**Kick-off: universal tool and cutter grinder**

Tool rooms and regrinding shops want one machine that sharpens milling cutters, reamers and hobs, and grinds small round work. We plan 200 a year at a works cost of no more than €25,000.

**Work**
- Cutters up to 200 mm diameter and 25 kg; 500 mm between centres.
- Indexing for 2, 3, 4, 6, 8 and 12 teeth. Powered rotation for round work, at least 250 rpm.
- Customers' tooling fixes these: work spindle 7:24 No. 50 in front and Morse 5 behind; table slot 14 mm; wheel arbors Morse 3; wheels 150 x 13 x 31.75 mm, rated 35 m/s.

**Motions**
- Table: stroke at least 350 mm, powered up to 5 m/min with automatic reversal at set points. Also by hand, with no more than 30 N at the handle. Swivel at least 40° each way.
- Wheel: at least 25 m/s, run-out no more than 0.01 mm. Swivel at least 90° each way, tilt 10° each way.
- Wheel axis: 60 to 350 mm horizontally from the work axis, in-feed readable to 0.025 mm. Height range at least 200 mm, powered at 200 mm/min or more. It must not sink when power fails.

**Site**
- Dry grinding, abrasive dust, 380 V three-phase.
- Floor space 2.0 x 1.6 m with every slide at its worst position and doors shut. Mass with oil no more than 1,300 kg.
- The wheel must be guarded while grinding. Emergency stops at the operator's place and at the electrical cabinet. Opening the cabinet must cut the motors' power.

**Our means**
We machine, grind, scrape, weld, fold sheet, paint and assemble. Foundries, forges, moulders, platers, heat treaters and the usual hydraulic, bearing and electrical suppliers are within reach.

**Design reasoning**

**What the machine has to carry**

The table bears 25 kg of work, a workhead of about 30 kg and two tailstocks of about 15 kg together. With roughly 110 kg of tables, 180 kg moves. Grinding forces are small; I take 50 N at the wheel. Stiffness and smooth motion therefore matter more than strength. Dry grit will reach every way.

**The table strokes, the wheel does the rest**

A table on a knee and cross slide could make all three motions, but its drive, hoses and handwheel would then travel with it. I let the table move only along its bed. A second bed behind it, forming a T, carries the wheel on a column for in-feed and height.

The cross ways are a flat and a raised vee, with keepers below, wipers and bellows. The feed screw is Tr22x3 in a bronze nut. Its 80 mm dial has 150 divisions of 0.02 mm, 1.7 mm apart. A 5 mm pitch would need 200 lines only 1.26 mm apart for 0.025 mm.

**Reach from a short slide**

The brief asks for 290 mm of horizontal range. A plain slide with a 300 mm carriage and closed bellows needs about 655 mm of ways. Instead the column stands 60 mm off centre in a 250 mm drum that turns half a turn in the carriage. The slide travels 230 mm and the drum adds 120 mm, so the wheel axis covers 48 to 398 mm on ways 603 mm long. The price is a manual reset: loosen two clamps, turn the drum, swivel the head back. The nearest settings also put the head over the table, so it must be raised first.

**A column that should not sink**

The steel column is 100 mm in diameter with a 48 mm bore. At full height the wheel axis is 476 mm above the sleeve, and 50 N bends the column by about 3 µm, counting its 70 mm journal and its short hold in the sleeve. The 0.04 mm of sliding play in the sleeve comes on top: only 190 mm of the column are then left in the bore, so the wheel axis can lean by 0.04 x 476 / 190 = 0.10 mm. That is five lines of the in-feed dial and stays open: the sleeve needs a closer fit or a clamp before release. A tapered key takes out its turning play.

A Tr20x4 screw lifts it. Its lead angle is 4°, below the friction angle of 5.7° at a coefficient of 0.1, so it should hold without a brake, as long as the oiled thread's coefficient stays above 0.07. Raising about 110 kg takes 1,100 N x 9 mm x tan 9.8° = 1.7 N m; the gear motor is rated at 9 N m. At 70 rpm it lifts 280 mm/min. The motor stays below and drives through a sliding hexagon shaft.

The fine handwheel works through an 8:1 worm. It would spin at 560 rpm during power lift, so it engages only while pushed in.

**Oil for the stroke, rope for the hand**

A servo screw could reverse the table, but costs a drive and a control. A hydraulic cylinder needs a pump set, but reverses by dogs and a valve, which suits the price. A single-rod 32/16 cylinder has areas of 804 and 603 mm², so its speeds would differ by a third; I use two rods. At 20 bar the thrust is 2 N/mm² x 603 mm² = 1,200 N. At 5 m/min it takes 3 l/min, and the 6 cm³ pump gives 8.2 l/min.

For hand feed, 30 N at the 52 mm handle radius gives 140 N at the table through the 20:36 gears and 40 mm rope drum. Plain ways would need about 180 kg x 9.81 x 0.1 = 177 N. So the table runs on two bought size 20 rails with sealed blocks. A wire rope adds no tooth play to that of the gears, as a rack would.

Under power the handwheel would turn at over 70 rpm. Opening the throttle therefore puts oil on a step of its shaft, 138 mm² x 2 N/mm² = 276 N, which pushes the pinion 9 mm out of mesh against its spring.

**A wheelhead slimmer than its wheel**

A motor directly on the spindle would turn at 2,850 rpm, only 22 m/s at the rim. Its 156 mm frame would also touch the work before a 150 mm wheel did. The motor goes behind, on a belt with 90:63 pulleys: 4,071 rpm and 32 m/s, under the wheel's 35. The head's front is 55 mm from the spindle's axis, so the wheel stands 20 mm proud of it.

Two pairs of 7008 angular contact bearings carry the spindle without free play. Gap seals keep grit out without rubbing.

**A workhead built round the No. 50 taper**

The socket is still 63 mm wide where the front bearing starts, so a 60 mm bearing cannot fit; I use a 75 mm one. A ring of 24 holes is the smallest that serves both 8 and 12 teeth. A 24:102 ribbed belt turns round work at 318 rpm. The centre height of 130 mm leaves 30 mm under the largest cutter.

The head swivels and tilts on a single iron upright, 74 x 40 mm. I estimate 12 N/µm at the nose, so 50 N moves it about 4 µm. I accept that for free access to the cutter; the stiffness is still to be tested.

**Iron, plate and 200 a year**

Base, beds, tables, carriage and heads are sand-cast iron: patterns pay at this volume, and ribs and cored rooms come with the pour. They need draft, machining stock and rounded corners. The base has side walls of 20 to 22 mm and weighs about 520 kg. Walls of 30 mm would add about 220 kg and break the mass limit. Heavy spots at bosses and rails need chills and risers.

Shafts, screws and spindles are turned from C45 or 42CrMo4; the spindles' bearing seats are ground. The feed nuts and the worm wheel are bronze. Cabinet, button box and covers are cut and formed from 1.5 and 2 mm sheet, with no dedicated press dies.

The power pack stands beside the base, because 20 bar x 8.2 l/min is up to 270 W of heat. It stays within the width that the table sweeps.

**Bought in**

Rails, bearings, belts, four motors, pump, cartridge valves, hoses, bellows, switchgear, lamp, handles and standard screws.

**Order of building**

1. Fit pegs and arm to the base; bolt on the cross bed.
2. Load valve unit, cylinder and hand drive into the table bed; lower it onto its dowels.
3. Fit carriage, keepers and cross screw.
4. Build drum, column and lift aside; lower them in.
5. Add wheelhead, gear housing, lift handwheel and lamp.
6. Fit rails, tables and dogs; align workhead and tailstocks.
7. Hang the cabinet, connect the power pack, wire, fill and bleed.

**Check against the brief**

- Cutter 200 mm: met, 130 mm centre height. Between centres: met, about 625 mm with both feet fully on the table and the workhead off. Work of 25 kg: to be tested on the workhead and at the end of the swivelled table; the table is laid out for 30 kg at its middle.
- Indexing: met, 24 divisions. Work rotation: met, 318 rpm.
- Tapers, slot and wheel size: met. The work spindle has no drive keys, so taper and drawbar alone hold a No. 50 shank.
- Stroke: met, 400 mm. Table speed, reversal and hand force: to be tested.
- Table swivel: met, 45° each way. Wheel swivel and tilt: met, 180° and 15° each way.
- Wheel speed: met, 32 m/s with a new wheel and 25 m/s until it has worn to about 118 mm. Run-out: to be tested.
- Horizontal range: met without a wheel guard, 48 to 398 mm in two drum settings; the near end, 60 mm, must be checked again with one. In-feed: met, 0.02 mm.
- Height: met, 276 mm. The motor covers 258 mm of it at 280 mm/min, as its limit switches act about 9 mm before each end. Nearer than 110 mm to the work axis the head stands over the table's face. There the motor can lift it 204 mm; with 2 mm kept free under the head, 202 mm remain. That is so close to 200 mm that the upper switch's cut-off must be measured, and its seat moved up if it acts early. A lift of 250 mm would leave only 176 mm. Holding without power: to be tested under vibration; the lead angle is 1.7° below the friction angle. If the head creeps, the lift motor must get a brake that can be released for the fine handwheel, which turns the motor too.
- Floor: met, under 1,900 mm wide and under 1,500 mm deep, with the table at its ends or swivelled and the workhead outermost and turned.
- Mass: met, 1,150 kg plus about 24 kg of oil.
- Supply: wired for three phases; the motors and the 24 V supply must be ordered for 380 V.
- Dust: wipers, bellows and gap seals are drawn; how long they keep grit out is to be tested.
- Wheel guard: missed. The head has a slot for one, but no guard is part of this design. Before release every machine must get one that holds a wheel bursting at its rated 35 m/s; it may cost some reach close to the work. Its opening, its wall and its hold in the slot still have to be worked out, and proved by bursting a wheel in it.
- Emergency stops: met, one on the button box and one on the cabinet. Door: met for the motors, since it trips the main breaker. The main breaker's input and the 24 V supply stay live until the isolator is off, and the incoming terminals and the isolator's own input until the mains are disconnected. All these are therefore bought with finger-safe terminals.
- Cost: not costed; castings, bought parts and hours must be priced at 200 a year against the €25,000 before release. Hand-set angles, one hydraulic axis, bought rails and folded sheet serve it.

The model doesn't yet have the wheel guard.

Two more weak spots: the valve block comes out only with the bed lifted, and louvre lips and some casting rims need deburring by hand.

design.py (build123d, millimetres) builds the pieces and their assembly, and ends with product, the parts list, where each made piece names the folder of its shop programs. Part 1 of 9:

FILE: design.py
"""Universal tool and cutter grinder with a hydraulic table, 250 swing."""

import math
from collections import namedtuple

from build123d import *


RIGHT, LEFT, BACK, FRONT, UP, DOWN = (1, 0, 0), (-1, 0, 0), (0, 1, 0), (0, -1, 0), (0, 0, 1), (0, 0, -1)
SIDES = (-1, 1)
HERE = Location()
CUT = Mode.SUBTRACT
STANDING = (Align.CENTER, Align.CENTER, Align.MIN)
PLAY = 0.06  # running fits, off the shaft
SEAT = 0.012  # interference of bearing seats, k5 and N7
SHEET = 2
DRAFT, OUTER_DRAFT = 2, 1.5  # of cast pads and pockets; of whole castings
SKIN = 2  # stock on the machined faces of small castings
LAP = 0.02  # play of ground valve spools in honed bores
RING_GROOVE = 3.4  # off the diameter, for an O-ring of 2 mm cord
BACKLASH = 0.15
EDGE_BREAK = 0.5  # on the machined edges of the large castings, where a hand meets them
TICK_CUTTER, TICK_DEPTH, TICK_LENGTH, LINE_LENGTH = 1, 0.12, 4.5, 6

# A set of like screws. grip: what lies between head and thread; way: where the heads look; seats: the middles of their seats.
Screws = namedtuple("Screws", "kind d length grip way seats")
CAP, BUTTON, HEX, GRUB = "ISO4762", "ISO7380", "ISO4017", "ISO4026"
CLEARANCE = {4: 4.5, 5: 5.5, 6: 6.6, 8: 9, 10: 11, 12: 13.5}
CAP_HEAD = {4: 7, 5: 8.5, 6: 10, 8: 13, 10: 16, 12: 18}
BUTTON_HEAD = {4: 7.6, 5: 9.5, 6: 10.5}
FLATS = {4: 7, 5: 8, 6: 10, 8: 13, 10: 16, 12: 18, 16: 22, 18: 24}
NUT_HEIGHT = {4: 3.2, 5: 4.7, 6: 5.2, 8: 6.8, 10: 8.4, 12: 10.8}
PITCH = {4: 0.7, 5: 0.8, 6: 1, 8: 1.25, 10: 1.5, 12: 1.75, 24: 2}  # M24 fine
CLINCH_NUTS = {4: (5.4, 7.9, 2), 6: (8.7, 11, 4)}  # thread: shank, body, height
G_EIGHTH, G_QUARTER, G_HALF, CARTRIDGE = (9.73, 0.907), (13.16, 1.337), (20.96, 1.814), (19.05, 1.588)  # ISO 228; 3/4-16 UNF

# A cutting-ring fitting: its pipe ends at half its length.
Fitting = namedtuple("Fitting", "thread stud flats length pipe wall")
FITTING_4, FITTING_8 = Fitting((8, 1), 6, 10, 18, 4, 0.5), Fitting(G_EIGHTH, 8, 17, 26, 8, 1)
FITTING_10, FITTING_18 = Fitting(G_QUARTER, 11, 19, 28, 10, 1), Fitting(G_HALF, 13, 27, 36, 18, 1.5)
ELBOW_RISE, BEND = 4, 2  # an elbow's corner stands this much over a straight fitting's pipe end; bend radius in pipe diameters
PLUGS = {8: (1, 8, 4), 10: (1, 8, 5), G_QUARTER[0]: (G_QUARTER[1], 10, 7), 20: (1.5, 10, 10), 26: (1.5, 12, 12)}  # DIN 906, thread: pitch, length, socket
Flutes = namedtuple("Flutes", "d radius count")  # the grip of a knob
T_NUTS = {10: (8, 15, 6, 12), 14: (12, 22, 8, 16)}  # DIN 508, throat: thread, square, head, height
T_SLOTS = {10: (17, 7, 17), 12: (20, 8, 20), 14: (24, 10, 24)}  # throat: head room's width and height, floor
TAPER_50, MORSE_5, MORSE_3 = (69.85, 7 / 24, 102), (44.399, 0.0526, 130), (23.825, 0.0502, 84)  # mouth, fall a mm, depth


def facing(point, way, across=None):
    """The place at a point whose z looks along way."""
    return Plane(point, x_dir=across or (BACK if abs(way[0]) > 0.9 else RIGHT), z_dir=way).location


def polar(radius, degrees):
    return radius * math.cos(math.radians(degrees)), radius * math.sin(math.radians(degrees))


def spot(place, x=0, y=0, z=0):
    return tuple((place * Pos(x, y, z)).position)


def aim(place, way=UP):
    return tuple(Vector(spot(place, *way)) - place.position)


# Bearings: bore, outside, width
B6901, B6002, B6003, B51103 = (12, 24, 6), (15, 32, 9), (17, 35, 10), (17, 30, 9)
B7008, B7012, B71915 = (40, 68, 15), (60, 95, 18), (75, 105, 16)

# Base: x = 0 is its middle, y = 0 its front face
BASE_HALF, FLANK_HALF, BASE_STEP, BASE_DEPTH = 325, 328, 225, 775
FOOT_HIGH, FLANK_LOW, BASE_TOP, BED_SEAT = 5, 58, 661, 676
WALL, KEEL_HALF = 22, 190
ANCHOR_X, ANCHOR_Y = 298, 76
PEGS = [facing((s * x, y, z), (s, 0, 0)) for s in SIDES for x, y, z in ((BASE_HALF, 68, 318), (FLANK_HALF, 728, 366))]
COVER_SIZE, COVER_SHEET, COVER_CORNER, COVER_Y, COVER_Z = (396, 356), 1.5, 6, 448, 364
COVERS = [facing((s * FLANK_HALF, COVER_Y, COVER_Z), (s, 0, 0), (0, s, 0)) for s in SIDES]
COVER_SCREWS = Screws(BUTTON, 6, 12, COVER_SHEET, UP, [(a * 176, b * 159, COVER_SHEET) for a in SIDES for b in SIDES])
LOUVRE, LOUVRE_PITCH, LOUVRE_ROWS, LOUVRE_COLUMNS, LOUVRE_RISE = (115, 10, 5), 12.5, 9, 190, 32
SOCKET_PLATE, SOCKET_PLATE_SIZE = facing((BASE_HALF, 102, 567), RIGHT), (176, 134, 3)
SOCKET_SCREWS = Screws(BUTTON, 6, 12, 3, UP, [(a * 74, b * 55, 3) for a in SIDES for b in SIDES])
SOCKET_AT, PLUG_LENGTH = (53, -12, 3), 68
NAME_PLATE, NAME_PLATE_SIZE = facing((0, 0, 139), FRONT), (426, 78, 1)
PEG_THREAD, CABLE_HOLE, CABLE_HOLE_Z = 38, 60, 350

# Bed
BED_HALF, BED_FRONT, BED_BACK, BED_TOP = 422, -48, 242, 903
LIP_BACK, RAIL_SEAT, RAM_SEAT, BED_DECK = -10, 870, 855, 852
BED_WALL, BED_FLOOR, RAIL_SHOULDER = 20, BED_SEAT + WALL, 3.5
BED_SLOTS, BED_SLOT_END = (868, 809), -233
FACE_HOLE_X, FACE_HOLE_Z, FACE_HOLE_PITCH, FACE_HOLES = -389, 886, 70, 9
CHART, CHART_SIZE = facing((-339, BED_FRONT, 727), FRONT), (164, 100, 1)
TUNNEL_HALF, TUNNEL_TOP = 229, 836
OIL_SCREW = Screws(BUTTON, 6, 10, 0, RIGHT, [(BED_HALF, 94, 830)])
BED_CAPS = [(s * x, y, z) for s in SIDES for x, y, z in ((290, 196, BED_DECK), (70, 18, RAIL_SEAT))]
BED_SCREWS = Screws(CAP, 12, 40, WALL - 2, UP, [(x, y, BED_FLOOR - 2) for x, y, _ in BED_CAPS])
BED_DOWELS, DOWEL = [(s * 262, 212, BED_SEAT) for s in SIDES], (10, 24)
DOWEL_SLOT, DOWEL_ROOM = 14, 12  # the slot's length, and the depth of hole and slot in the bed

# Cross bed, with a flat way and a raised vee
WAY_TOP, WAY_THICK, WAY_INSIDE, WAY_HALF, WAY_FOOT, WAY_FRONT, WAY_BACK = 760, 18, 145, 195, 225, 160, 763
VEE_X, VEE_HALF, KEEPER_GROOVE, WAY_UNDER = 168, 18, 15, WAY_TOP - WAY_THICK + PLAY
WAY_SCREWS = Screws(CAP, 12, 40, WALL, UP, [(s * 209, y, BED_FLOOR) for s in SIDES for y in (280, 505, 730)])
WAY_DOWELS = [(s * 209, 600, BED_SEAT) for s in SIDES]
END_PLATE = 8
END_PLATE_SCREWS = Screws(CAP, 8, 20, END_PLATE, BACK, [(s * VEE_X, WAY_BACK + END_PLATE, z) for s in SIDES for z in (698, 740)])

# Way oil, from a hand pump behind the bed
LUBRICATOR, LUBE_OUTLET, LUBE_Y, LUBE_Z = Pos(-320, BED_BACK + 2, 790), (42, 40, 0), 425, 718
LUBRICATOR_SCREWS = Screws(CAP, 6, 16, 5, BACK, [(s * 47, 5, -17) for s in SIDES])
LUBE_PORTS = [facing((s * WAY_HALF, LUBE_Y, LUBE_Z), (s, 0, 0)) for s in SIDES]

# Table: origin on the work's centre line, in the lower table's top
WORK_Y, TABLE_X, TABLE_TOP, STROKE = 80, -6, 956, 400
TABLE = Pos(TABLE_X, WORK_Y, TABLE_TOP)
TABLE_HALF, TABLE_BODY, TABLE_FRONT, TABLE_BACK, WING_BACK, TABLE_THICK, APRON = 620, 478, -104, 96, 72, 40, 50
RAIL_YS, RAIL_LENGTH, RAIL_PITCH, BLOCK_X, GUIDE_HIGH = (42, 140), 820, 60, 160, 30  # rail 20
RAIL_HOLES = [RAIL_PITCH * (k - 6.5) for k in range(14)]
RAIL_SCREWS = Screws(CAP, 5, 20, 9, UP, [(x, y, RAIL_SEAT + 9) for y in RAIL_YS for x in RAIL_HOLES])
BLOCKS = [(s * BLOCK_X, y - WORK_Y) for y in RAIL_YS for s in SIDES]
BLOCK_HOLES = [(a * 18, b * 16) for a in SIDES for b in SIDES]
BLOCK_SCREWS = Screws(CAP, 5, 40, 35, UP, [(x + u, y + v, -21) for x, y in BLOCKS for u, v in BLOCK_HOLES])
DOG_Z, DOG_SLOT, DOG_XS, DOG_HALF = -15, (-137, 496), (147, 318), 30
DOGS = [TABLE * Pos(x, TABLE_FRONT, DOG_Z) for x in DOG_XS]
DOG_SCREW = Screws(CAP, 8, 25, 9, FRONT, [(0, -9, 0)])
DOG_ENTRY = (DOG_SLOT[0] + 6, DOG_SLOT[0] + 34), (TABLE_FRONT + 3.5, TABLE_FRONT + 17), 4  # way in for the dogs' nuts
DOG_PIN_AT, DOG_PIN_TIP, DOG_PIN_LENGTH, DOG_POINT = (-11, -18), 60, 104, (6, 5)
DOG_LOCK = Screws(GRUB, 5, 6, 0, DOWN, [(15, DOG_PIN_AT[0], DOG_PIN_AT[1] - 10)])
TAPER_X, TAPER_Z, TAPER_PIN_Y, TAPER_KNOB_Z = -437, -13, -74, 20
TAPER_PIN_SCREW, TAPER_THREAD, TAPER_HEAD, TAPER_FLUTES = (5, 20, 14, 12), (-25, 10), (20, 34), Flutes(4, 14.4, 16)
TAPER_WELL, TAPER_FLOOR = ((TAPER_X - 9, TAPER_X + 9), (TABLE_FRONT + 18, TAPER_PIN_Y + 20), 4), -19
TAPER_SLOT = 20, 5.5, 13  # length, width, height of its middle
BUSH_X, BUSH_Z, BUSH_THREAD = -396, -32, (20, 1.5)
WORK_BUSHES = [facing((BUSH_X, y, BUSH_Z), way) for y, way in ((TABLE_FRONT, FRONT), (TABLE_BACK, BACK))]  # the workhead's conduit slides through
TABLE_CHANNEL, TABLE_ROOF, BLOCK_SEAT = (TABLE_FRONT + 12, TABLE_BACK - 10), -30, RAIL_SEAT + GUIDE_HIGH - TABLE_TOP
WING_FALL, WING_NOTCH, SWIVEL_GRIP = 3, (530, TABLE_FRONT + 10, -32), 27

# Table cylinder 32/16
RAM_Y, RAM_Z, RAM_BORE, RAM_ROD, PISTON_LENGTH, CAP_SQUARE, CAP_LENGTH = 90, 878, 32, 16, 34, 46, 40
CAP_SPIGOT, ROD_SEAL, WIPER_SEAT, ROD_THREAD, GLAND_THREAD = 9, (26, 31.2), (12, 15), 14, (26, 1)
CAP_PORT = facing((9, 0, -CAP_SQUARE / 2), DOWN)
RAM = facing((0, RAM_Y, RAM_Z), RIGHT)
BARREL_HALF, BRACKET_X, BRACKET_THICK = (STROKE + PISTON_LENGTH) / 2 + CAP_SPIGOT, 474, 16
RAM_CAPS = [Pos(0, RAM_Y, RAM_Z) * Rot(0, 0, a) * Pos(BARREL_HALF, 0, 0) for a in (180, 0)]
RAM_SCREWS = Screws(CAP, 6, 50, 39, UP, [(20, s * 16, 16) for s in SIDES])
RAM_PAD = (BARREL_HALF - 10, BARREL_HALF + CAP_LENGTH), (RAM_Y - 24, RAM_Y + 24)
RAM_ENDS = [Pos(TABLE_X, RAM_Y, RAM_Z) * Rot(0, 0, a) for a in (180, 0)]
BRACKET_TOP = TABLE_TOP - TABLE_THICK - RAM_Z
BRACKET_SCREWS = Screws(CAP, 8, 40, 28, UP, [(BRACKET_X + BRACKET_THICK / 2, s * 13, BRACKET_TOP + 28) for s in SIDES])

# Hand traverse: gear pair and rope drum
HAND_X, HAND_Z = 134, 836
HAND = facing((HAND_X, BED_FRONT, HAND_Z), FRONT)
HAND_MODULE, HAND_TEETH, DRUM_TEETH, ROPE_CIRCLE, ROPE_Y, ROPE_X = 1.5, 20, 36, 40, 8.3, 492
DRUM_Z = HAND_Z + HAND_MODULE * (HAND_TEETH + DRUM_TEETH) / 2
ROPE_Z = DRUM_Z + ROPE_CIRCLE / 2
DRUM = facing((HAND_X, LIP_BACK, DRUM_Z), BACK)
HAND_SCREWS = Screws(CAP, 6, 20, 7, UP, [(*polar(44, a), 7) for a in (30, 150, 270)])
HOUSING_FLANGE, HAND_HUB, HAND_HANDLE = 14, (24, 50), (*polar(52, -85), 48)
HAND_GEAR, DRUM_GEAR, DRUM_LENGTH, HAND_SHOULDER, HAND_THREAD = (-47, -39), (1, 9), 29, 38, (52, 63)
HAND_SEAT, HAND_KEY, HAND_RECESS = 16, 43.5, 35.5
HAND_BACK, HAND_THROW, HAND_STEP, HAND_RINGS = -36, 9, 6, (0, 25)  # the pinion's shaft is a stepped piston
THRUST_WASHER = 1  # under the spring of a sliding handwheel, which turns with the wheel
HAND_SPRING = HOUSING_FLANGE + THRUST_WASHER, HAND_SHOULDER
HAND_BORES = (24, 12), (20, HAND_SPRING[1] - HAND_THROW)  # diameter, up to z
HAND_PORT, HAND_DRILLING = (Rot(0, 0, -60) * place for place in (facing((36, 0, 0), DOWN), facing((56, 0, 8), RIGHT)))
HAND_FLUTES, KNOB_THREAD, HAND_RIM = Flutes(8, 31.5, 12), 17, (52, 39, 8.5)
ROPE_D, ROPE_LAY, ROPE_TURNS, ROPE_TAIL = 2, 2.1, 3.25, 9  # one rope winds on as the other winds off, and 1.6 turns always stay
ROPE_ENDS = [facing((0, 0, ROPE_Y - LIP_BACK + s * (ROPE_TURNS + 0.5) * ROPE_LAY), (0, 0, -s), (-s, 0, 0)) for s in SIDES]  # where they are clamped in the drum
ROPE_SCREWS = Screws(GRUB, 4, 5, 0, UP, [(15, 0, 5.9)])
ANCHOR_FLATS, ROPE_STUD = 19, (-40, 18)
ROPE_STUDS = [facing((TABLE_X + s * ROPE_X, ROPE_Y, ROPE_Z), (s, 0, 0)) for s in SIDES]

# Valve unit: the dogs turn a pilot rotor, whose oil throws the reversing spool; the throttle starts the table and meters its outflow
TRIP_X, TRIP_Y, TRIP_Z, TRIP_SWING, TRIP_ARM = 220, -33, 785, 6, 136
TRIP = facing((TRIP_X, TRIP_Y, TRIP_Z), FRONT)
TRIP_HALF, TRIP_THICK, TRIP_PADDLE = 8, 8, 16
GATE_HALF = (BED_TOP - TRIP_Z) * math.tan(math.radians(TRIP_SWING)) + TRIP_HALF / math.cos(math.radians(TRIP_SWING))
GATE = (TRIP_X - GATE_HALF, TRIP_X + GATE_HALF), (TRIP_Y - 8, TRIP_Y + 8), 4  # a pocket: along x, along y, corner radius
DETENT, DETENT_PIN, DETENT_HOLE, DETENT_CONE = Pos(0, 28, -TRIP_THICK / 2), 22, 44, 5.6
DETENT_ANGLE = 120  # of the pin's point and its two seats
DETENT_SLOPE = 1 / math.tan(math.radians(DETENT_ANGLE / 2))
VALVE_X, VALVE_Y, VALVE_Z = (194, 399), (-25, 85), (686, 825)
VALVE_SCREWS = Screws(CAP, 8, 140, 126, DOWN, [(x, y, VALVE_Z[1] - 126) for x, y in ((268, -14), (362, -14), (320, 75), (362, 75))])
THROTTLE_Y, THROTTLE_Z, THROTTLE_END, THROTTLE_TURN = 30, 751, 236, 100
THROTTLE, THROTTLE_STEM = facing((BED_HALF, THROTTLE_Y, THROTTLE_Z), RIGHT), (46, 60)
THROTTLE_SCREWS = Screws(CAP, 5, 25, 15, UP, [(*polar(23, a), 15) for a in (90, 210, 330)])
KNOB_SCREW = Screws(GRUB, 5, 12, 0, RIGHT, [(16, 0, 8)])
THROTTLE_FLUTES, KNOB_BORE = Flutes(5, 20.5, 18), 15
THROTTLE_NECK, THROTTLE_RING, THROTTLE_STOP = VALVE_X[1] - BED_HALF, -30, facing((-5.5, 0, -20), RIGHT)
METER_ANGLE, METER_SLIT, METER_FLOOR = 45, 0.5, 5
ROTOR_D, ROTOR_ENDS, ROTOR_RING, ROTOR_BLADE, PILOT_D = 24, (-106, -20), -26, 5.2, 5
SPOOL_X, SPOOL_Y, SPOOL_D, SPOOL_HALF, SPOOL_PITCH, SPOOL_THROW = 280, 58, 16, 69, 16, 5
SPOOL = facing((SPOOL_X, SPOOL_Y, THROTTLE_Z), RIGHT)
UNLOADERS = [facing((0, s * 7, -59.5), (0, s, 0), UP) for s in SIDES]  # the floors of the throttle's two idling grooves
UNLOADER_LENGTH, THROW_OUT = 43, (SPOOL_X, 0, 764)
BYPASS = facing((6, 0, SPOOL_X - BED_HALF), RIGHT, UP)  # the floor of the throttle's slot
BALANCE_GROOVES = [SPOOL_X - BED_HALF + s * 23.5 for s in SIDES]  # they even out the pressure round the throttle
WORK_XS, METER_XS = ([SPOOL_X + s * k * SPOOL_PITCH for s in SIDES] for k in (1, 2))
VALVE_PORTS = (START_X, _), (DRAIN_X, DRAIN_Y), (RETURN_X, RETURN_Y) = (346, THROTTLE_Y), (382, 47), (388, 12)  # G1/4: pressure, drain, return
PILOT_X, PILOT_Z, DRAIN_Z = 2 * SPOOL_X - TRIP_X, 806, 715
RAM_PORTS = [facing((x, VALVE_Y[1], THROTTLE_Z), BACK) for x in WORK_XS]  # G1/8: to the right cap, to the left cap
PLUGGED, TAP_ROOM = (10, 1), 3.5  # pitches of hole behind a plug, for the tap's lead
DRILLINGS = [  # diameter, the face drilled from, the inner end, the thread in the mouth
    (8, DOWN, (START_X, THROTTLE_Y, TRIP_Z), G_QUARTER),  # pressure, up through the throttle's start hole
    (8, RIGHT, (SPOOL_X, THROTTLE_Y, TRIP_Z), PLUGGED),
    (8, BACK, (*THROW_OUT[:2], TRIP_Z), PLUGGED),
    (PILOT_D, UP, THROW_OUT, PLUGGED),
    (PILOT_D, LEFT, THROW_OUT, FITTING_4.thread),  # to the table handwheel's throw-out
    (8, DOWN, (SPOOL_X, SPOOL_Y, TRIP_Z), PLUGGED),  # to the reversing spool's middle land
    (PILOT_D, LEFT, (SPOOL_X, SPOOL_Y, TRIP_Z), PLUGGED),  # to the pilot rotor
    (PILOT_D, UP, (TRIP_X, SPOOL_Y, THROTTLE_Z), PLUGGED),  # both pilot ports in line; the lower leads to the spool's left end
    (PILOT_D, LEFT, (PILOT_X, SPOOL_Y, PILOT_Z), PLUGGED),
    (PILOT_D, UP, (PILOT_X, SPOOL_Y, THROTTLE_Z), PLUGGED),  # the upper to its right end
    *[(6, BACK, (x, THROTTLE_Y, THROTTLE_Z), G_EIGHTH) for x in WORK_XS],  # cylinder ports, on to the throttle's bypass slot
    *[(8, FRONT, (x, SPOOL_Y, THROTTLE_Z), PLUGGED) for x in METER_XS],  # outflow, through the metering slits
    (8, LEFT, (RETURN_X, RETURN_Y, THROTTLE_Z), PLUGGED),
    (8, DOWN, (RETURN_X, RETURN_Y, THROTTLE_Z), G_QUARTER),  # return
    (PILOT_D, DOWN, (TRIP_X, THROTTLE_Y, TRIP_Z), PLUGGED),  # spent pilot oil, and leakage from the throttle's inner end
    (PILOT_D, BACK, (TRIP_X, THROTTLE_Y, DRAIN_Z), PLUGGED),
    (PILOT_D, LEFT, (DRAIN_X, DRAIN_Y, DRAIN_Z), PLUGGED),
    (8, BACK, (DRAIN_X, THROTTLE_Y, THROTTLE_Z), PLUGGED),  # takes the idling pump's oil, and relieves the throttle's O-ring
    (8, DOWN, (DRAIN_X, DRAIN_Y, THROTTLE_Z), G_QUARTER)]  # drain
MOUTHS = [facing(tuple(limits[w > 0] if w else at for at, w, limits in zip(end, way, (VALVE_X, VALVE_Y, VALVE_Z))), way) for _, way, end, _ in DRILLINGS]
ROTOR_MOUTH, SPOOL_MOUTH = facing((TRIP_X, VALVE_Y[1], TRIP_Z), BACK), facing((SPOOL_X - SPOOL_HALF - SPOOL_THROW - PLUGS[20][1], SPOOL_Y, THROTTLE_Z), LEFT)
THROW_OUT_PORTS = [facing((VALVE_X[0], *THROW_OUT[1:]), LEFT), HAND * HAND_PORT]
HOSE_D, HOSE_END, FERRULE = 16, 70, 32

# Swivel table: origin on its pivot, in its underside
PIVOT_X, TABLE_SWING, PIVOT_D, PIVOT_DEPTH, CLAMP_RADIUS = -55, 45, 30, 20, 72
SWIVEL = Pos(PIVOT_X, WORK_Y, TABLE_TOP)
UPPER_LENGTH, UPPER_HALF_WIDE, UPPER_HIGH, LEDGE, FACE_LENGTH, FACE_FRONT, FACE_WIDE = 940, 90, 56, 32, 888, -72, 135
SWIVEL_BOLTS = [SWIVEL * Pos(0, s * CLAMP_RADIUS, 0) for s in SIDES]
CLAMP_SLOTS = (10.2, TABLE_SWING), (18, TABLE_SWING + 6)  # width and half angle, for the bolts and for their heads
LEDGE_RISE, UNDERCUT, SWIVEL_RELIEF, NUT_SEAT = 4, 3, ((62, 332), 5), (56, 28)
TABLE_OILER = (511, 80, LEDGE)
TABLE_SCALE = [Pos(PIVOT_X - TABLE_X, 0) * Rot(0, 0, a - 90) * Pos(UPPER_HALF_WIDE + LINE_LENGTH / 2, 0) for a in range(-TABLE_SWING, TABLE_SWING + 1)]  # in degrees
TABLE_INDEX = facing((0, -UPPER_HALF_WIDE, LINE_LENGTH / 2), FRONT, UP)
FACE_Z, CENTRE_HEIGHT = TABLE_TOP + UPPER_HIGH, 130

# Workhead and tailstocks: origins over the T-slot, in the table's face
FOOT_FRONT, FOOT_BACK, FOOT_THICK, JAW_THICK, JAW_Z = -78, 68, 20, 10, 7
WORKHEAD, LEFT_STOCK, RIGHT_STOCK = (Pos(x, WORK_Y, FACE_Z) for x in (-336, 48, 250))
Foot = namedtuple("Foot", "place ends tenon bolts jaws")
FEET = [Foot(WORKHEAD, (-88, 96), (-63, 67), (-74, 78), (-63, 74)), Foot(LEFT_STOCK, (-49, 49), (-24, 42), (-35,), (-12,)),
        Foot(RIGHT_STOCK, (-66, 63), (-41, 56), (-52,), (-5,))]
TENON = 9
JAW_RELIEF, JAW_HOOK = (-1, -4), [(6.6, -4), (7.72, -12)]  # the hook, at 8 degrees, reaches under the table's edge
FOOT_SCREW = Screws(CAP, 12, 30, 15, UP, [(0, 0, 10)])
FOOT_BOLTS = [foot.place * Pos(x, 0, 0) for foot in FEET for x in foot.bolts]
JAWS = [foot.place * Pos(x, FOOT_FRONT, 0) for foot in FEET for x in foot.jaws]
CENTRE_LINE, TRUNNION = (facing((0, 0, CENTRE_HEIGHT), way) for way in (RIGHT, BACK))
WORK_AXIS = WORKHEAD * CENTRE_LINE
WORK_NOSE, WORK_TAIL, WORK_HOUSING, WORK_HOUSING_D = 147, -113, (-48, 135), 124
TAIL_ROOM, WORK_PULLEY_SEAT, WORK_PULLEY_HUB = (39.7, 130), 56, (76, -24)  # bore and depth for the tail of a DIN 2080 shank
WORK_PULLEY_SCREWS = [Screws(GRUB, 5, 10, 0, (*polar(1, a), 0), [(*polar(WORK_PULLEY_HUB[0] / 2, a), -19)]) for a in (120, 240)]
DRAWBAR_THREAD, DRAWBAR_PILOT, DRAWBAR_COLLAR, DRAWBAR_HEAD = (8, 62), 40, 8, 24
WORK_FRONT_BEARING, WORK_REAR_BEARING, WORK_BELT_X, WORK_PULLEYS, DIVISIONS = 109, -43, -66, (102, 24), 24
WORK_TILT, UPRIGHT, UPRIGHT_X, TRUNNION_D, TRUNNION_BOLTS = 20, (68, 110), (-52, 22), 90, 34
TURNTABLE_D, TURNTABLE_TOP, TURNTABLE_TICKS, NOSE_THREAD, RIB_PITCH, INDEX_SCREW = 124, 38, 72, (108, 1.5), 2.34, Screws(GRUB, 5, 10, 0, RIGHT, [(42, 0, 9)])
SWIVEL_INDEX, TILT_INDEX = facing((0, -TURNTABLE_D / 2 - 2, FOOT_THICK), UP, BACK), TRUNNION * Rot(0, 0, -90) * Pos(16, 0, UPRIGHT[1])
TILT_SCALE = [TRUNNION * Rot(0, 0, a - 90) * Pos(24, 0, UPRIGHT[1]) for a in range(-WORK_TILT, WORK_TILT + 1, 5)]
RIBS = [RIB_PITCH * (k - 1.5) for k in range(4)]  # PJ
WORK_MOTOR_AT = (-125, 19)  # from the spindle: along y, up
WORK_MOTOR = facing((-53, WORK_MOTOR_AT[0], CENTRE_HEIGHT + WORK_MOTOR_AT[1]), LEFT, DOWN)
SHELF_TOP, SHELF_ARM, SHELF_PIVOT = CENTRE_HEIGHT + WORK_MOTOR_AT[1] - 63, (-15, 55), (-105, 58)
WORK_MOTOR_SCREWS = Screws(HEX, 6, 16, 7, UP, [(x, WORK_MOTOR_AT[0] + s * 50, SHELF_TOP + 7) for x in (-13, 67) for s in SIDES])  # IEC 63 feet
SHELF_SCREWS = [Screws(CAP, 10, 25, 10, (s, 0, 0), [(x + s * 10, *SHELF_PIVOT)]) for s, x in zip(SIDES, SHELF_ARM)]
WORK_PIVOT_SCREW = Screws(HEX, 12, 40, 26, UP, [(0, 0, TURNTABLE_TOP + 2)])
WORK_TILT_SCREWS = Screws(HEX, 10, 60, UPRIGHT[1] + 2 - UPRIGHT[0], BACK, [(s * TRUNNION_BOLTS, UPRIGHT[1] + 2, CENTRE_HEIGHT) for s in SIDES])
WORK_PAD = CENTRE_HEIGHT + 64
GUARD_SHEET, GUARD_RADII, GUARD_BAND = 1.5, (62, 19), (-78, -54)
WORK_GUARD_SCREWS = Screws(BUTTON, 5, 40, WORK_HOUSING[0] - GUARD_BAND[0] + GUARD_SHEET, DOWN, [(*polar(69, a), GUARD_BAND[0] - GUARD_SHEET) for a in (155, 188)])
CENTRE_TAIL, CENTRE_BOSS, CENTRE_FLAT, CENTRE_SCREW = -48, (-16, 60), (-10, 50), Screws(GRUB, 8, 12, 0, BACK, [(20, 20, CENTRE_HEIGHT)])
FIXED_POINT, SPRUNG_POINT = [(12, 106.2), (0.7, 116)], [(0.7, -33), (12, -23.2)]  # 60 degrees
LEVER_AT, LEVER_THROW, LEVER_SWING, LEVER_BALL = (10, 0, 156), 5, 90, (79, -70, -46)
LEVER_PIN = polar(LEVER_THROW, 90 + LEVER_SWING / 2)
LEVER_ROD = Plane((0, 0, 12), z_dir=Vector(LEVER_BALL) - (0, 0, 12)).location
LEVER_REACH = (Vector(LEVER_BALL) - LEVER_ROD.position).length
LEVER_SEAT, LEVER_NUT = 17, facing((LEVER_AT[0], 13, LEVER_AT[2] - 5.5), BACK)  # the depth of the rod's hole, and the nut that locks the stop screw
LEVER_SPOT_FACE = 8, 11  # where the drill starts: diameter, and its floor along the rod
LEVER_SCREW = Screws(GRUB, 6, 12, 0, BACK, [spot(LEVER_NUT, z=5.3)])
LEVER_GROOVE = 12, 12, 90 + LEVER_SWING / 2, LEVER_SWING / 2 + 3.5, (-8.6, -2.4)  # radius, width, middle, half angle, heights
QUILL_SPRING, QUILL_START, QUILL_END, QUILL_THREAD = (70, 132), 42, 118, (30, 1.5)
SLEEVE_SCREW, SLEEVE_SCREW_SIZE, SLEEVE_FLUTES = facing((106, 0, 94), RIGHT), (8, 84, 18, 38), Flutes(3, 10, 12)

# Cross slide: origin on the drum's axis, on the ways
CROSS_X, CROSS_Z, CROSS_PITCH, CROSS_RANGE = -107, 719, 3, (-217, 13)
CROSS = facing((CROSS_X, BED_FRONT, CROSS_Z), FRONT)
CROSS_SCREWS = Screws(CAP, 6, 20, 7, UP, [(*polar(31, a), 7) for a in (90, 210, 330)])
CROSS_THRUSTS, CROSS_THREAD, CROSS_HANDLE = [facing((0, 0, -11), DOWN), Pos(0, 0, 5)], (-540, -190), (*polar(64, -80), 78)
CROSS_SHOULDER, CROSS_HUB, CROSS_KEY, CROSS_WASHER, CROSS_END = 24, (38, 72), 56, 2, 88
DIAL_D, DIAL_TICKS, CROSS_RIM = 80, 50 * CROSS_PITCH, (64, 66, 11)
DIAL_SCREW = Screws(GRUB, 6, 25, 0, FRONT, [(0, -38, 31)])
CARRIAGE_Y, CARRIAGE_HALF, CARRIAGE_LONG, CARRIAGE_THICK = 540, 215, 150, 45
CARRIAGE = Pos(0, CARRIAGE_Y, WAY_TOP)
CROSS_STOP, CROSS_STOP_HIGH = (-155, 438), 8
STOP_GROOVE = facing((CROSS_STOP[0], CROSS_STOP[1] - CARRIAGE_Y - sum(CROSS_RANGE) / 2, CROSS_STOP_HIGH + 1), DOWN, BACK)
OIL_GROOVE = facing((-VEE_X, 0, 1.5), DOWN, BACK)  # of the flat way
KEEPER_SCREWS = Screws(CAP, 8, 65, 54, UP, [(205, y, 36) for y in (-120, 0, 120)])
APRON_LENGTH, APRON_LAP = 165, 20
APRON_SCREWS = Screws(BUTTON, 6, 12, SHEET, UP, [(s * x, APRON_LAP / 2 - CARRIAGE_LONG, CARRIAGE_THICK + SHEET) for s in SIDES for x in (95, 170)])
KEEPERS = [Rot(0, 0, 180), HERE]
CROSS_NUT = facing((CROSS_X, -140, CROSS_Z - WAY_TOP), FRONT)
CROSS_NUT_SCREWS = Screws(CAP, 5, 20, 8, UP, [(s * 22, 0, 8) for s in SIDES])
NUT_BRACKET = 34
NUT_OILER = (CROSS_X, spot(CROSS_NUT)[1] + NUT_BRACKET / 2, CARRIAGE_THICK)
NUT_BRACKET_SCREWS = Screws(CAP, 8, 50, 36, UP, [(CROSS_X + s * 20, NUT_OILER[1], 36) for s in SIDES])
WIPER_RUBBER, WIPER_SHEET = 3, 1.5
FLAT_WIPERS, VEE_WIPERS = ([facing((x, s * CARRIAGE_LONG, 0), (0, s, 0), (-s, 0, 0)) for s in SIDES] for x in (-VEE_X, VEE_X))
WIPER_SCREWS = Screws(BUTTON, 4, 12, WIPER_RUBBER + WIPER_SHEET, UP, [(s * 19, 15, WIPER_RUBBER + WIPER_SHEET) for s in SIDES])
BELLOWS_FRAMES, BELLOWS_SKIRT = (1.5, 4), -15
BELLOWS_FRONT_SCREWS = Screws(BUTTON, 5, 10, BELLOWS_FRAMES[0], UP, [(s * x, CARRIAGE_LONG - 12, CARRIAGE_THICK + BELLOWS_FRAMES[0]) for s in SIDES for x in (105, 180)])
BELLOWS_REAR_SCREWS = Screws(BUTTON, 5, 12, END_PLATE, BACK, [(s * x, WAY_BACK + END_PLATE, WAY_TOP + z) for s in SIDES for x, z in ((205, 0), (100, 35))])
ECCENTRIC, DRUM_D, DRUM_FLANGE, DRUM_FLANGE_TOP, DRUM_STOP = 60, 250, 292, 63, 135
DRUM_GROOVE = 2 * DRUM_STOP - 10, 2 * DRUM_STOP + 10, (CARRIAGE_THICK, CARRIAGE_THICK + 7)  # for the stop pins
SWING_PINS = [Pos(*polar(DRUM_STOP, s * (90 + math.degrees(8.05 / DRUM_STOP))), CARRIAGE_THICK + 2) for s in SIDES]
DRUM_SCALE = 181, 200, 1  # count, first and pitch of its ticks, in degrees
DRUM_INDEX = Rot(0, 0, DRUM_SCALE[1]) * Pos((DRUM_FLANGE + LINE_LENGTH) / 2, 0, CARRIAGE_THICK)
TOE_SCREW = Screws(CAP, 10, 45, 28, UP, [(158, 0, CARRIAGE_THICK + 28)])

# Column and lift: origin on the column's axis, heights from the floor
COLUMN_Y, LIFT_RANGE, LIFT_PITCH = CARRIAGE_Y + ECCENTRIC, (-86, 190), 4
COLUMN = Pos(0, COLUMN_Y, 0)
COLUMN_D, COLUMN_FOOT, COLUMN_BORE, JOURNAL_D, SLEEVE_D, SLEEVE_Z, SLEEVE_RELIEF = 100, 480, 48, 70, 128, (385, 860), 620
KEY_Z, KEY_LENGTH, KEY_PAD, CUFF_D, CUFF_HIGH = 705, 50, 68, 124, 9
KEY_WIDE, KEY_ROOT, KEY_FLANK, KEY_RELIEF, KEY_TAKE_UP = 16, 10, 30, 2, 1  # a tapered key, set in until the column has no turning play
KEY_SLOPE = math.tan(math.radians(KEY_FLANK))
KEY_NOSE = facing((0, -44, 0), FRONT, UP)  # where its flanks begin
KEYWAY, KEYWAY_LENGTH = Pos(0, 0, KEY_Z - sum(LIFT_RANGE) / 2) * KEY_NOSE, KEY_LENGTH + LIFT_RANGE[1] - LIFT_RANGE[0]
SENSOR_FACE, SENSOR_TURNS, SENSOR_SEATS = COLUMN_D / 2 + 1.2, (0, -35), (KEY_PAD, 62)  # they see the column's foot, the upper one beside the keyway
LIFT_SENSORS = [Rot(0, 0, a) * facing((0, -SENSOR_FACE, COLUMN_FOOT + end - s * 9), FRONT) for s, end, a in zip(SIDES, LIFT_RANGE, SENSOR_TURNS)]
SENSOR_NUTS = [sensor * Pos(0, 0, seat - SENSOR_FACE) for sensor, seat in zip(LIFT_SENSORS, SENSOR_SEATS)]
COLUMN_NIPPLE = facing((0, SLEEVE_D / 2, SLEEVE_Z[1] - 20), BACK)
MOUNT_Z, MOUNT_HALF, MOUNT_FACE, COLLAR_Z = (1008, 1226), 62, -65, 998
COLLAR_SEAT = JOURNAL_D + 0.06  # the collar is pressed on, so that the head can't twist the bellows with it
JOURNAL_TOP, COLUMN_TOP, NECK_FLANGE, NECK_FLANGE_D = MOUNT_Z[1] - 1, 1264, (MOUNT_Z[1] + 0.3, MOUNT_Z[1] + 9), 116  # the flange keeps the head's mount on
CUFFS = [COLUMN * Pos(0, 0, z) for z in (SLEEVE_Z[1] - CUFF_HIGH, COLLAR_Z)]
KEY_SCREWS = Screws(CAP, 6, 20, 9, FRONT, [(0, -KEY_PAD - 9, KEY_Z + s * 31) for s in SIDES])
KEY_JACKS = Screws(GRUB, 5, 10, 0, FRONT, [(0, -KEY_PAD - 10, KEY_Z + s * 40) for s in SIDES])  # the key's screws draw it down onto these
CASE_Z, LIFT_GEAR_Z, LIFT_MODULE, LIFT_TEETH, NUT_TUBE_Z, LIFT_THREAD, SPLINE_Z = 335, 342, 2, 30, (368, 900), (664, 1010), (175, 715)
SPLINE_FLATS, SPLINE_PIN = 13, facing((-7.5, 0, SPLINE_Z[1] - 13), RIGHT)  # a hexagon shaft that slides in its nut
TUBE_THREAD, NUT_THREAD, COLUMN_THREAD, COLUMN_PILOT = (42, 1.5), (34, 1.5), (60, 2), 7
CASE_SCREWS = Screws(CAP, 6, 70, 58, DOWN, [(*polar(57.5, a), CASE_Z - 8) for a in (0, 60, 120, 180)])
CASE_NIPPLE = Pos(0, -ECCENTRIC, LIFT_GEAR_Z + 8) * Rot(0, 0, -45) * facing((47.8, 0, 0), RIGHT)  # greases the spur pair
OIL_WAY, OIL_OUTLETS, NUT_CUP = (4, -74), ((3, -48), (2, -70)), (27, 10)  # down the lift screw to its thrust bearing and its nut: diameter, z
LIFT_MOTOR = Pos(0, -ECCENTRIC, CASE_Z - 8)
LIFT_MOTOR_SCREWS = Screws(CAP, 6, 16, 8, DOWN, [(a * 37, b * 37, -8) for a in SIDES for b in SIDES])
CLAMP_AT, TILT_PIVOT, PIVOT_SEAT, NUT_ROOM = (70, -22, 1050), (40, 30), 12, (94, 11, 80)  # the room for a tilt nut: length, width, from the pivot
WORM_Z, GEARBOX_TURN, GEARBOX_D, GEARBOX_Z, NECK_D, WORM_TUBE = 1331, 8, 130, (-41, 24), 76, 130
GEARBOX = COLUMN * Pos(0, 0, WORM_Z) * Rot(0, 0, GEARBOX_TURN)
WORM_MODULE, WORM_STARTS, WORM_TEETH, WORM_LEAD, WORM_CENTRES, WORM_LENGTH, WORM_BACKLASH = 2, 4, 32, 20, 45.75, 28, 0.3
WORM_WHEEL_HALF, LIFT_HUB, LIFT_DOG, LIFT_PUSH, LIFT_SHOULDER, LIFT_HUB_END = 8, (169, 195), 185, 4.5, 140, 156
LIFT_SPRING = LIFT_SHOULDER + THRUST_WASHER, LIFT_HUB_END
LIFT_SPIGOT, LIFT_DIAL_SEAT, LIFT_SLOT = (22, 180), 28, (21.5, 4.1, LIFT_DOG + 3)  # the slot's length, width and inner face
LIFT_KEEPER = Screws(GRUB, 5, 10, 0, RIGHT, [(19.2, 0, 173)])  # its tip runs in the spigot's groove
LIFT_GROOVE = [LIFT_KEEPER.seats[0][2] + z for z in (-LIFT_KEEPER.d / 2 - LIFT_PUSH, LIFT_KEEPER.d / 2)]
LIFT_COLLAR_D, LIFT_INDEX = 58, LIFT_SHOULDER - LIFT_PUSH - 0.5  # the collar's edge
LIFT_LINE = facing((0, LIFT_COLLAR_D / 2, LIFT_INDEX - LINE_LENGTH / 2), BACK, UP)
LIFT_RIM, LIFT_DIAL_D, LIFT_TICKS, LIFT_DIAL_SCREW = (60, 195, 8), 56, 50, Screws(GRUB, 4, 5, 0, RIGHT, [(LIFT_DIAL_SEAT / 2 + 5, 0, 164)])
LIFT_WINDOWS = 39, 20, (30, 150, 270), 24  # radius, width, middles, half angle
WORM_LINE = facing((0, WORM_CENTRES, 0), RIGHT)
WORM = GEARBOX * WORM_LINE
NECK_SCREW = Screws(GRUB, 8, 8, 0, LEFT, [(-NECK_D / 2, 0, COLUMN_TOP - WORM_Z - 12)])
LID_SCREWS = Screws(CAP, 4, 10, 1.5, UP, [(*polar(53, a), GEARBOX_Z[1] - 4.5) for a in (-10, 165, 265)])
LIFT_THRUST, LIFT_BEARING, WORM_BEARINGS, FILLER_AT, LIFT_HANDLE = -53, -36, (-30, 121), polar(42, 193), (*polar(60, -28), 203)

# Wheelhead: origin on the spindle's axis, in front of the column
SPINDLE_Y, SPINDLE_Z, TILT_Z, HEAD_TILT, TILT_DISC, TILT_RADIUS = 465, 1146, 1119, 15, 220, 97
HEAD = Pos(0, SPINDLE_Y, SPINDLE_Z)
HEAD_X, HEAD_HALF, HEAD_Z = (-86, 134), 55, (-111, 58)
SPINDLE_LINE = facing((0, 0, 0), LEFT)
SPINDLE = HEAD * SPINDLE_LINE
TILT_SCREWS, TILT_NUT = Screws(HEX, 10, 35, 17, FRONT, [(0, HEAD_HALF - 2, TILT_Z - SPINDLE_Z + s * TILT_RADIUS) for s in SIDES]), 10
LOCK_PIN_AT = (-47, 0, HEAD_Z[1])
SPINDLE_ENDS, SPINDLE_SHOULDERS, BELT_AT, WHEEL_PULLEYS, BELT_CENTRES = (-160, 146), (-90, 54), 125, (63, 90), 305
SPINDLE_BEARINGS = [facing((0, 0, z), way) for z in (SPINDLE_SHOULDERS[1] + 15, SPINDLE_SHOULDERS[0] - 15) for way in (DOWN, UP)]
SLINGERS, SLINGER = [facing((0, 0, z + s * 2 * B7008[2]), (0, 0, s)) for s, z in zip(SIDES, SPINDLE_SHOULDERS)], (58, 6)
CAP_THREAD, PULLEY_KEY, VEE_GROOVE, LOCK_STROKE = (70, 1.5), 115, 4.9, 5
SPINDLE_THREAD, PULLEY_SEAT, SHIM, NIP = (37, 48), 36, 0.5, 0.03  # the thread from each shoulder; the shim is picked to nip the outer rings
PULLEY_SCREWS = [Screws(GRUB, 4, 5, 0, (*polar(1, a), 0), [(*polar(PULLEY_SEAT / 2 + 5, a), 0)]) for a in (120, 240)]  # under the belt
BELT_SLACK, BELT_TAKE_UP = 12, 4  # the motor slides in to change the belt, and out as it stretches
HEAD_BORES = [(CAP_THREAD[0], -122), (B7008[1], SPINDLE_SHOULDERS[0] + 2), (60, SPINDLE_SHOULDERS[1]), (B7008[1], -HEAD_X[0])]  # the rear pair floats
LOCK_SCREW = Screws(GRUB, 4, 30, 0, LEFT, [(LOCK_PIN_AT[0] - 32.7, 0, 38)])
LOCK_FLAT = [LOCK_SCREW.seats[0][2] - LOCK_PIN_AT[2] + z for z in (-LOCK_SCREW.d / 2, LOCK_SCREW.d / 2 + LOCK_STROKE)]
TILT_DISC_FACE, HEAD_STEP, HEAD_SLOT_Z, GUARD_SLOT = COLUMN_Y + MOUNT_FACE - SPINDLE_Y, (8, -86), -55, 75
HEAD_PIVOT, MOUNT_PIVOT, MOUNT_INDEX = facing((0, 0, TILT_Z - SPINDLE_Z), BACK), facing((0, MOUNT_FACE, TILT_Z), FRONT), facing((0, MOUNT_FACE + 2, MOUNT_Z[1]), UP, BACK)
BELT_PLATE, GUARD_END, CASE_RADII = (86, 116), 142, (43, 62)
WHEEL_MOTOR = facing((HEAD_X[0], BELT_CENTRES, 0), LEFT, UP)  # its terminal box looks back, and so clears the cabinet
PLATE_SCREWS = Screws(CAP, 8, 35, 21, UP, [(x, s * y, BELT_PLATE[0] + 21) for x, y in ((28, 34), (60, 30)) for s in SIDES])
WHEEL_MOTOR_SCREWS = Screws(CAP, 6, 25, 15, UP, [spot(Pos(BELT_CENTRES, 0, BELT_PLATE[0] + 15), *polar(50, a)) for a in (45, 135, 225, 315)])  # IEC 80 B14
GUARD_SCREWS = Screws(CAP, 6, 30, 18, UP, [(x, 0, BELT_PLATE[1] + 18) for x in (70, 220)])
WHEEL_D, WHEEL_THICK, WHEEL_BORE, WHEEL_AT = 150, 13, 31.75, 172
BLOTTER_D, BLOTTER, FLANGE_RECESS = 64, 0.5, (32, 44)  # both flanges bear on the same ring
DRAW_SCREWS = Screws(GRUB, 4, 5, 0, DOWN, [(0, s * 15, -5) for s in SIDES])  # they lock the draw nut to the spindle, for either way of running
DRAW_NUT = SPINDLE * Pos(0, 0, SPINDLE_ENDS[0])
WHEEL_FLANGE = WHEEL_AT + WHEEL_THICK + 2 * BLOTTER
WHEEL_NUT, TAB_GROOVE = WHEEL_FLANGE + 9, facing((8, 0, WHEEL_AT + 27), RIGHT, UP)

# Motors: frame diameter, length, cowl length, shaft, shaft length, key, terminal box (width, reach, middle), way and thread of its gland
Motor = namedtuple("Motor", "d length cowl shaft end key box gland thread")
MOTOR_63 = Motor(120, 205, 58, 11, 23, 4, (56, 100, -61), DOWN, 16)
MOTOR_71 = Motor(138, 213, 72, 14, 30, 5, (62, 108, -62), RIGHT, 16)
MOTOR_80 = Motor(156, 226, 84, 19, 40, 6, (90, 118, -70), DOWN, 20)
GLAND_LENGTH, GLAND_GRIP, MOTOR_LID = 24, 18, 10

# Lamp: origin on its shoulder pin; joints as (x, z)
LAMP_AT, LAMP_PLATE, LAMP_POST = (62, 95), 6, 13
LAMP = COLUMN * Pos(*LAMP_AT, NECK_FLANGE[1] + LAMP_PLATE + LAMP_POST)
LAMP_SCREW = Screws(CAP, 6, 12, LAMP_PLATE, UP, [(27, 43, NECK_FLANGE[1] + LAMP_PLATE)])
LAMP_ELBOW, LAMP_WRIST, LAMP_RODS, LAMP_SPREAD, LAMP_TUBE = (-54, 209), (-296, 391), ((-70, 235), (-284, 403)), 30, 6.5
LAMP_SPRINGS, LAMP_LINK = (((-7, 28), (-22, 84)), ((-188, 295), (-92, 250))), ((-17, 22), (-58, 180))
LAMP_EYE = facing((-15, 8, -8), FRONT)  # grips the cord
SHADE = Pos(-358, 22, 467) * Rot(-19, -5, 0)

# Button box on its pipe arm
ARM_X, ARM_Y, ARM_Z, PIPE_D, ELBOW_R = -580, 145, 462, 42, 30
BOX_Z, BOX_HALF, BOX_FRONT, BOX_BACK, BOX_HIGH, BOX_LEAN = 637, 132, -91, 60, 198, 7
BOX = Pos(ARM_X, ARM_Y, BOX_Z)
ARM = facing((ARM_X, ARM_Y, ARM_Z), RIGHT)
ARM_SEAT, ARM_THREAD = facing((-BASE_HALF, ARM_Y, ARM_Z), LEFT), 40
ARM_PIPE, ARM_POST = (49, -BASE_HALF + ARM_THREAD - ARM_X), (ELBOW_R + 4, BOX_Z - ARM_Z)
ARM_NUT = PIPE_D, 58, 10  # locks the arm in the base
ARM_PINS = [facing((PIPE_D / 2 - 3.5, 0, ARM_PIPE[0] + s * 8), RIGHT) for s in SIDES]  # through the socket, into the elbow and the pipe
BOX_FACE = Pos(0, BOX_FRONT, 0) * Rot(90 - BOX_LEAN, 0, 0)
BOX_SCREWS = Screws(BUTTON, 4, 8, SHEET, UP, [(s * 123, v, SHEET) for s in SIDES for v in (10, 189)])
BOX_SWING, POST_GROOVE, POST_CUTTER, BOX_COLLAR, PIPE_THREAD = (-90, 20), 19.5, (16, 6.5), 46, 23
COLLAR_KNOB = facing((-POST_GROOVE - 10, 0, -38), LEFT)
BOX_DEVICES = [Pos(u, v, SHEET) for v in (158, 95, 39) for u in (-90, -34, 34, 90)]

# Cabinet: origin in the middle of its lower front edge
CABINET_GAP, CABINET_HALF, CABINET_DEEP, CABINET_HIGH, DOOR_DEEP = 15, 334, 150, 650, 15
CABINET = Pos(0, BASE_DEPTH + CABINET_GAP, 290)
CABINET_SCREWS = Screws(CAP, 8, 30, CABINET_GAP + SHEET, BACK, [(s * 296, SHEET, z) for s in SIDES for z in (32, 322)])
SIDE_FACE, SIDE_PANEL = facing((CABINET_HALF, 82, 448), RIGHT), (122, 256, SHEET)
SIDE_SCREWS = Screws(BUTTON, 4, 8, SHEET, UP, [(a * 55, b * 122, SHEET) for a in SIDES for b in SIDES])
SIDE_DEVICES = [Pos(u, v, SHEET) for u, v in [(s * 28, v) for v in (97, 53, 7) for s in SIDES] + [(-30, -47), (22, -47), (-10, -93)]]
HINGE_AT, HINGE_ZS, DOOR_SWING = (-CABINET_HALF - 7, CABINET_DEEP - 6), (110, 540), 204
DOOR_LOCK = facing((286, CABINET_DEEP + 1 + DOOR_DEEP, 325), BACK)

DEVICES = [BOX * BOX_FACE * place for place in BOX_DEVICES] + [CABINET * SIDE_FACE * place for place in SIDE_DEVICES]
WHITE_DEVICES, BLACK_DEVICES, STOP_DEVICES, ISOLATOR = (0, 1, 2, 3, 7, 10, 12, 13, 14, 15, 16, 17), (4, 5, 6, 9), (8, 20), 19
SELECTORS = 11, 18  # the lamp; the wheel's direction
BEZELS = sorted(WHITE_DEVICES + BLACK_DEVICES + SELECTORS)
PILOT_LAMPS = 12, 13, 14, 15
SWITCHES = [k for k in range(len(DEVICES)) if k not in (*PILOT_LAMPS, ISOLATOR)]
CABINET_LIP, DOOR_SEAL, CONTACT_DEEP = 24, (12, 16), 50
DOOR_INSIDE = CABINET_DEEP + 1 + DOOR_DEEP - SHEET
SWITCH_HIGH, SWITCH_SEAT = 62, 22
DOOR_SWITCH = CABINET * facing((60, DOOR_INSIDE - 2, SHEET + SWITCH_HIGH), FRONT)  # it sees the door's sheet

# Switchgear on the cabinet's plate, as seen from the door
BOSS, GEAR_HALF, GEAR_VS, DIN_RAIL, DIN_MIDDLE, END_STOP = 10, 272, (150, 636), 440, 42, 8
GEAR = CABINET * facing((0, 2 * SHEET + BOSS, 0), BACK, LEFT)
GEAR_SCREWS = Screws(BUTTON, 5, 10, SHEET, UP, [(s * (GEAR_HALF - 12), v, 0) for s in SIDES for v in (GEAR_VS[0] + 12, GEAR_VS[1] - 36)])
Module = namedtuple("Module", "name wide high deep nose shoulder upper lower")
MODULES = {"D": Module("Main breaker", 63, 90, 75, 45, 45, "T1 T2 T3", "L1 L2 L3 C1 C2"),
           "Q": Module("Motor breaker", 45, 90, 75, 45, 45, "L1 L2 L3", "T1 T2 T3"),
           "F": Module("Supply breaker", 36, 85, 68, 45, 44, "L1 L2", "T1 T2"),
           "G": Module("Power supply", 40, 125, 113, 110, 100, "P M", "L1 L2 PE"),
           "K": Module("Contactor", 45, 58, 73, 35, 51, "L1 L2 L3 13 21 A1", "T1 T2 T3 14 22 A2"),
           "X": Module("Power terminals", 24, 48, 42, 33, 32, *["U V W PE"] * 2),
           "Y": Module("Control terminals", 48, 48, 42, 33, 32, *["1 2 3 4 5 6 7 8"] * 2),
           "E": Module("Earth block", 48, 48, 42, 33, 32, "1 2 3 4 5 6 7 8", "9 10 11 12")}
DIN_VS = 520, 350, 205
DIN_ROWS = [(-163, DIN_VS[0], "D1 Q1 Q2 Q3 Q4 F1"), (210, DIN_VS[0], "G1"), (-158, DIN_VS[1], "K1 K2 K3 K4 K5 K6 K7"), (-156, DIN_VS[2], "X0 E1 X4 X1 X3 Y3 Y1 Y2 X2")]
DIN_SCREWS = Screws(BUTTON, 4, 6, 1, UP, [(DIN_MIDDLE + u, v, 1) for v in DIN_VS for u in (-200, 0, 200)])
DUCT_HALF, DUCT_HIGH, DUCT_WALL, DUCT_PITCH, DUCT_LENGTH, DUCT_VS, RISER_U = 20, 60, 1.5, 20, 360, (615, 425, 275), -210
DUCTS = [Pos(RISER_U + DUCT_HALF + DUCT_LENGTH / 2, v) for v in DUCT_VS]
RISER, RISER_LENGTH = Pos(RISER_U, (DUCT_VS[0] + DUCT_VS[2]) / 2) * Rot(0, 0, 90), DUCT_VS[0] - DUCT_VS[2] + 2 * DUCT_HALF
TRUNK_U, TRUNK_HIGH = -247, 68  # the loom behind the side panel
DUCT_SCREWS = Screws(BUTTON, 4, 6, DUCT_WALL, UP, [(s * 150, 0, DUCT_WALL) for s in SIDES])

# What holds the wiring
CABLE_D, MOTOR_CABLE_D, CORD_D, CONDUIT_D, WORK_CONDUIT_D, CLAMP_LEG = 9, 6.4, 4, 16.6, 12.8, 2.4
TIE_BRIDGE, TIE_VS = 6, (370, 230)
BEND_NECK, BEND_R, BEND_SOCKET = 20, 30, 12
BEND_MOUTH = facing((-BEND_R, 0, BEND_NECK + BEND_R), LEFT)
CABINET_GLANDS = [facing((-300, 0, 480), FRONT), facing((144, 40, 0), DOWN)]  # workhead, mains
CABLE_SLEEVE = facing((0, 0, CABLE_HOLE_Z - CABINET.position.Z), BACK)
DRUM_INLET = Pos(74, -12, DRUM_FLANGE_TOP + 5.4)
EARTH_WASHER = 5.3, 10, 0.6  # its teeth bite through the paint
CLAMP_SCREW, EARTH_SCREW = Screws(BUTTON, 5, 10, CLAMP_LEG, UP, [(0, 0, CLAMP_LEG)]), Screws(HEX, 5, 8, EARTH_WASHER[2], UP, [(0, 0, EARTH_WASHER[2])])
BASE_CLAMPS = [facing((x, BASE_DEPTH - WALL, CABLE_HOLE_Z + z), FRONT, across) for x, z, across in ((-90, 12, UP), (90, 12, UP), (15, -100, RIGHT))]
RIB_CLAMPS = [facing((8, -KEY_PAD, z), FRONT) * Rot(0, 0, turn) for z, turn in ((540, 0), (608, 180))]
LOOP_CLAMP = facing((-SLEEVE_D / 2 - 0.5, -ECCENTRIC / 2, CASE_Z - 4), LEFT)
BOX_CLAMP, BOX_EARTH = (BOX * facing((x, BOX_BACK - SHEET - BOSS, z), FRONT) for x, z in ((12, 100), (-60, 165)))
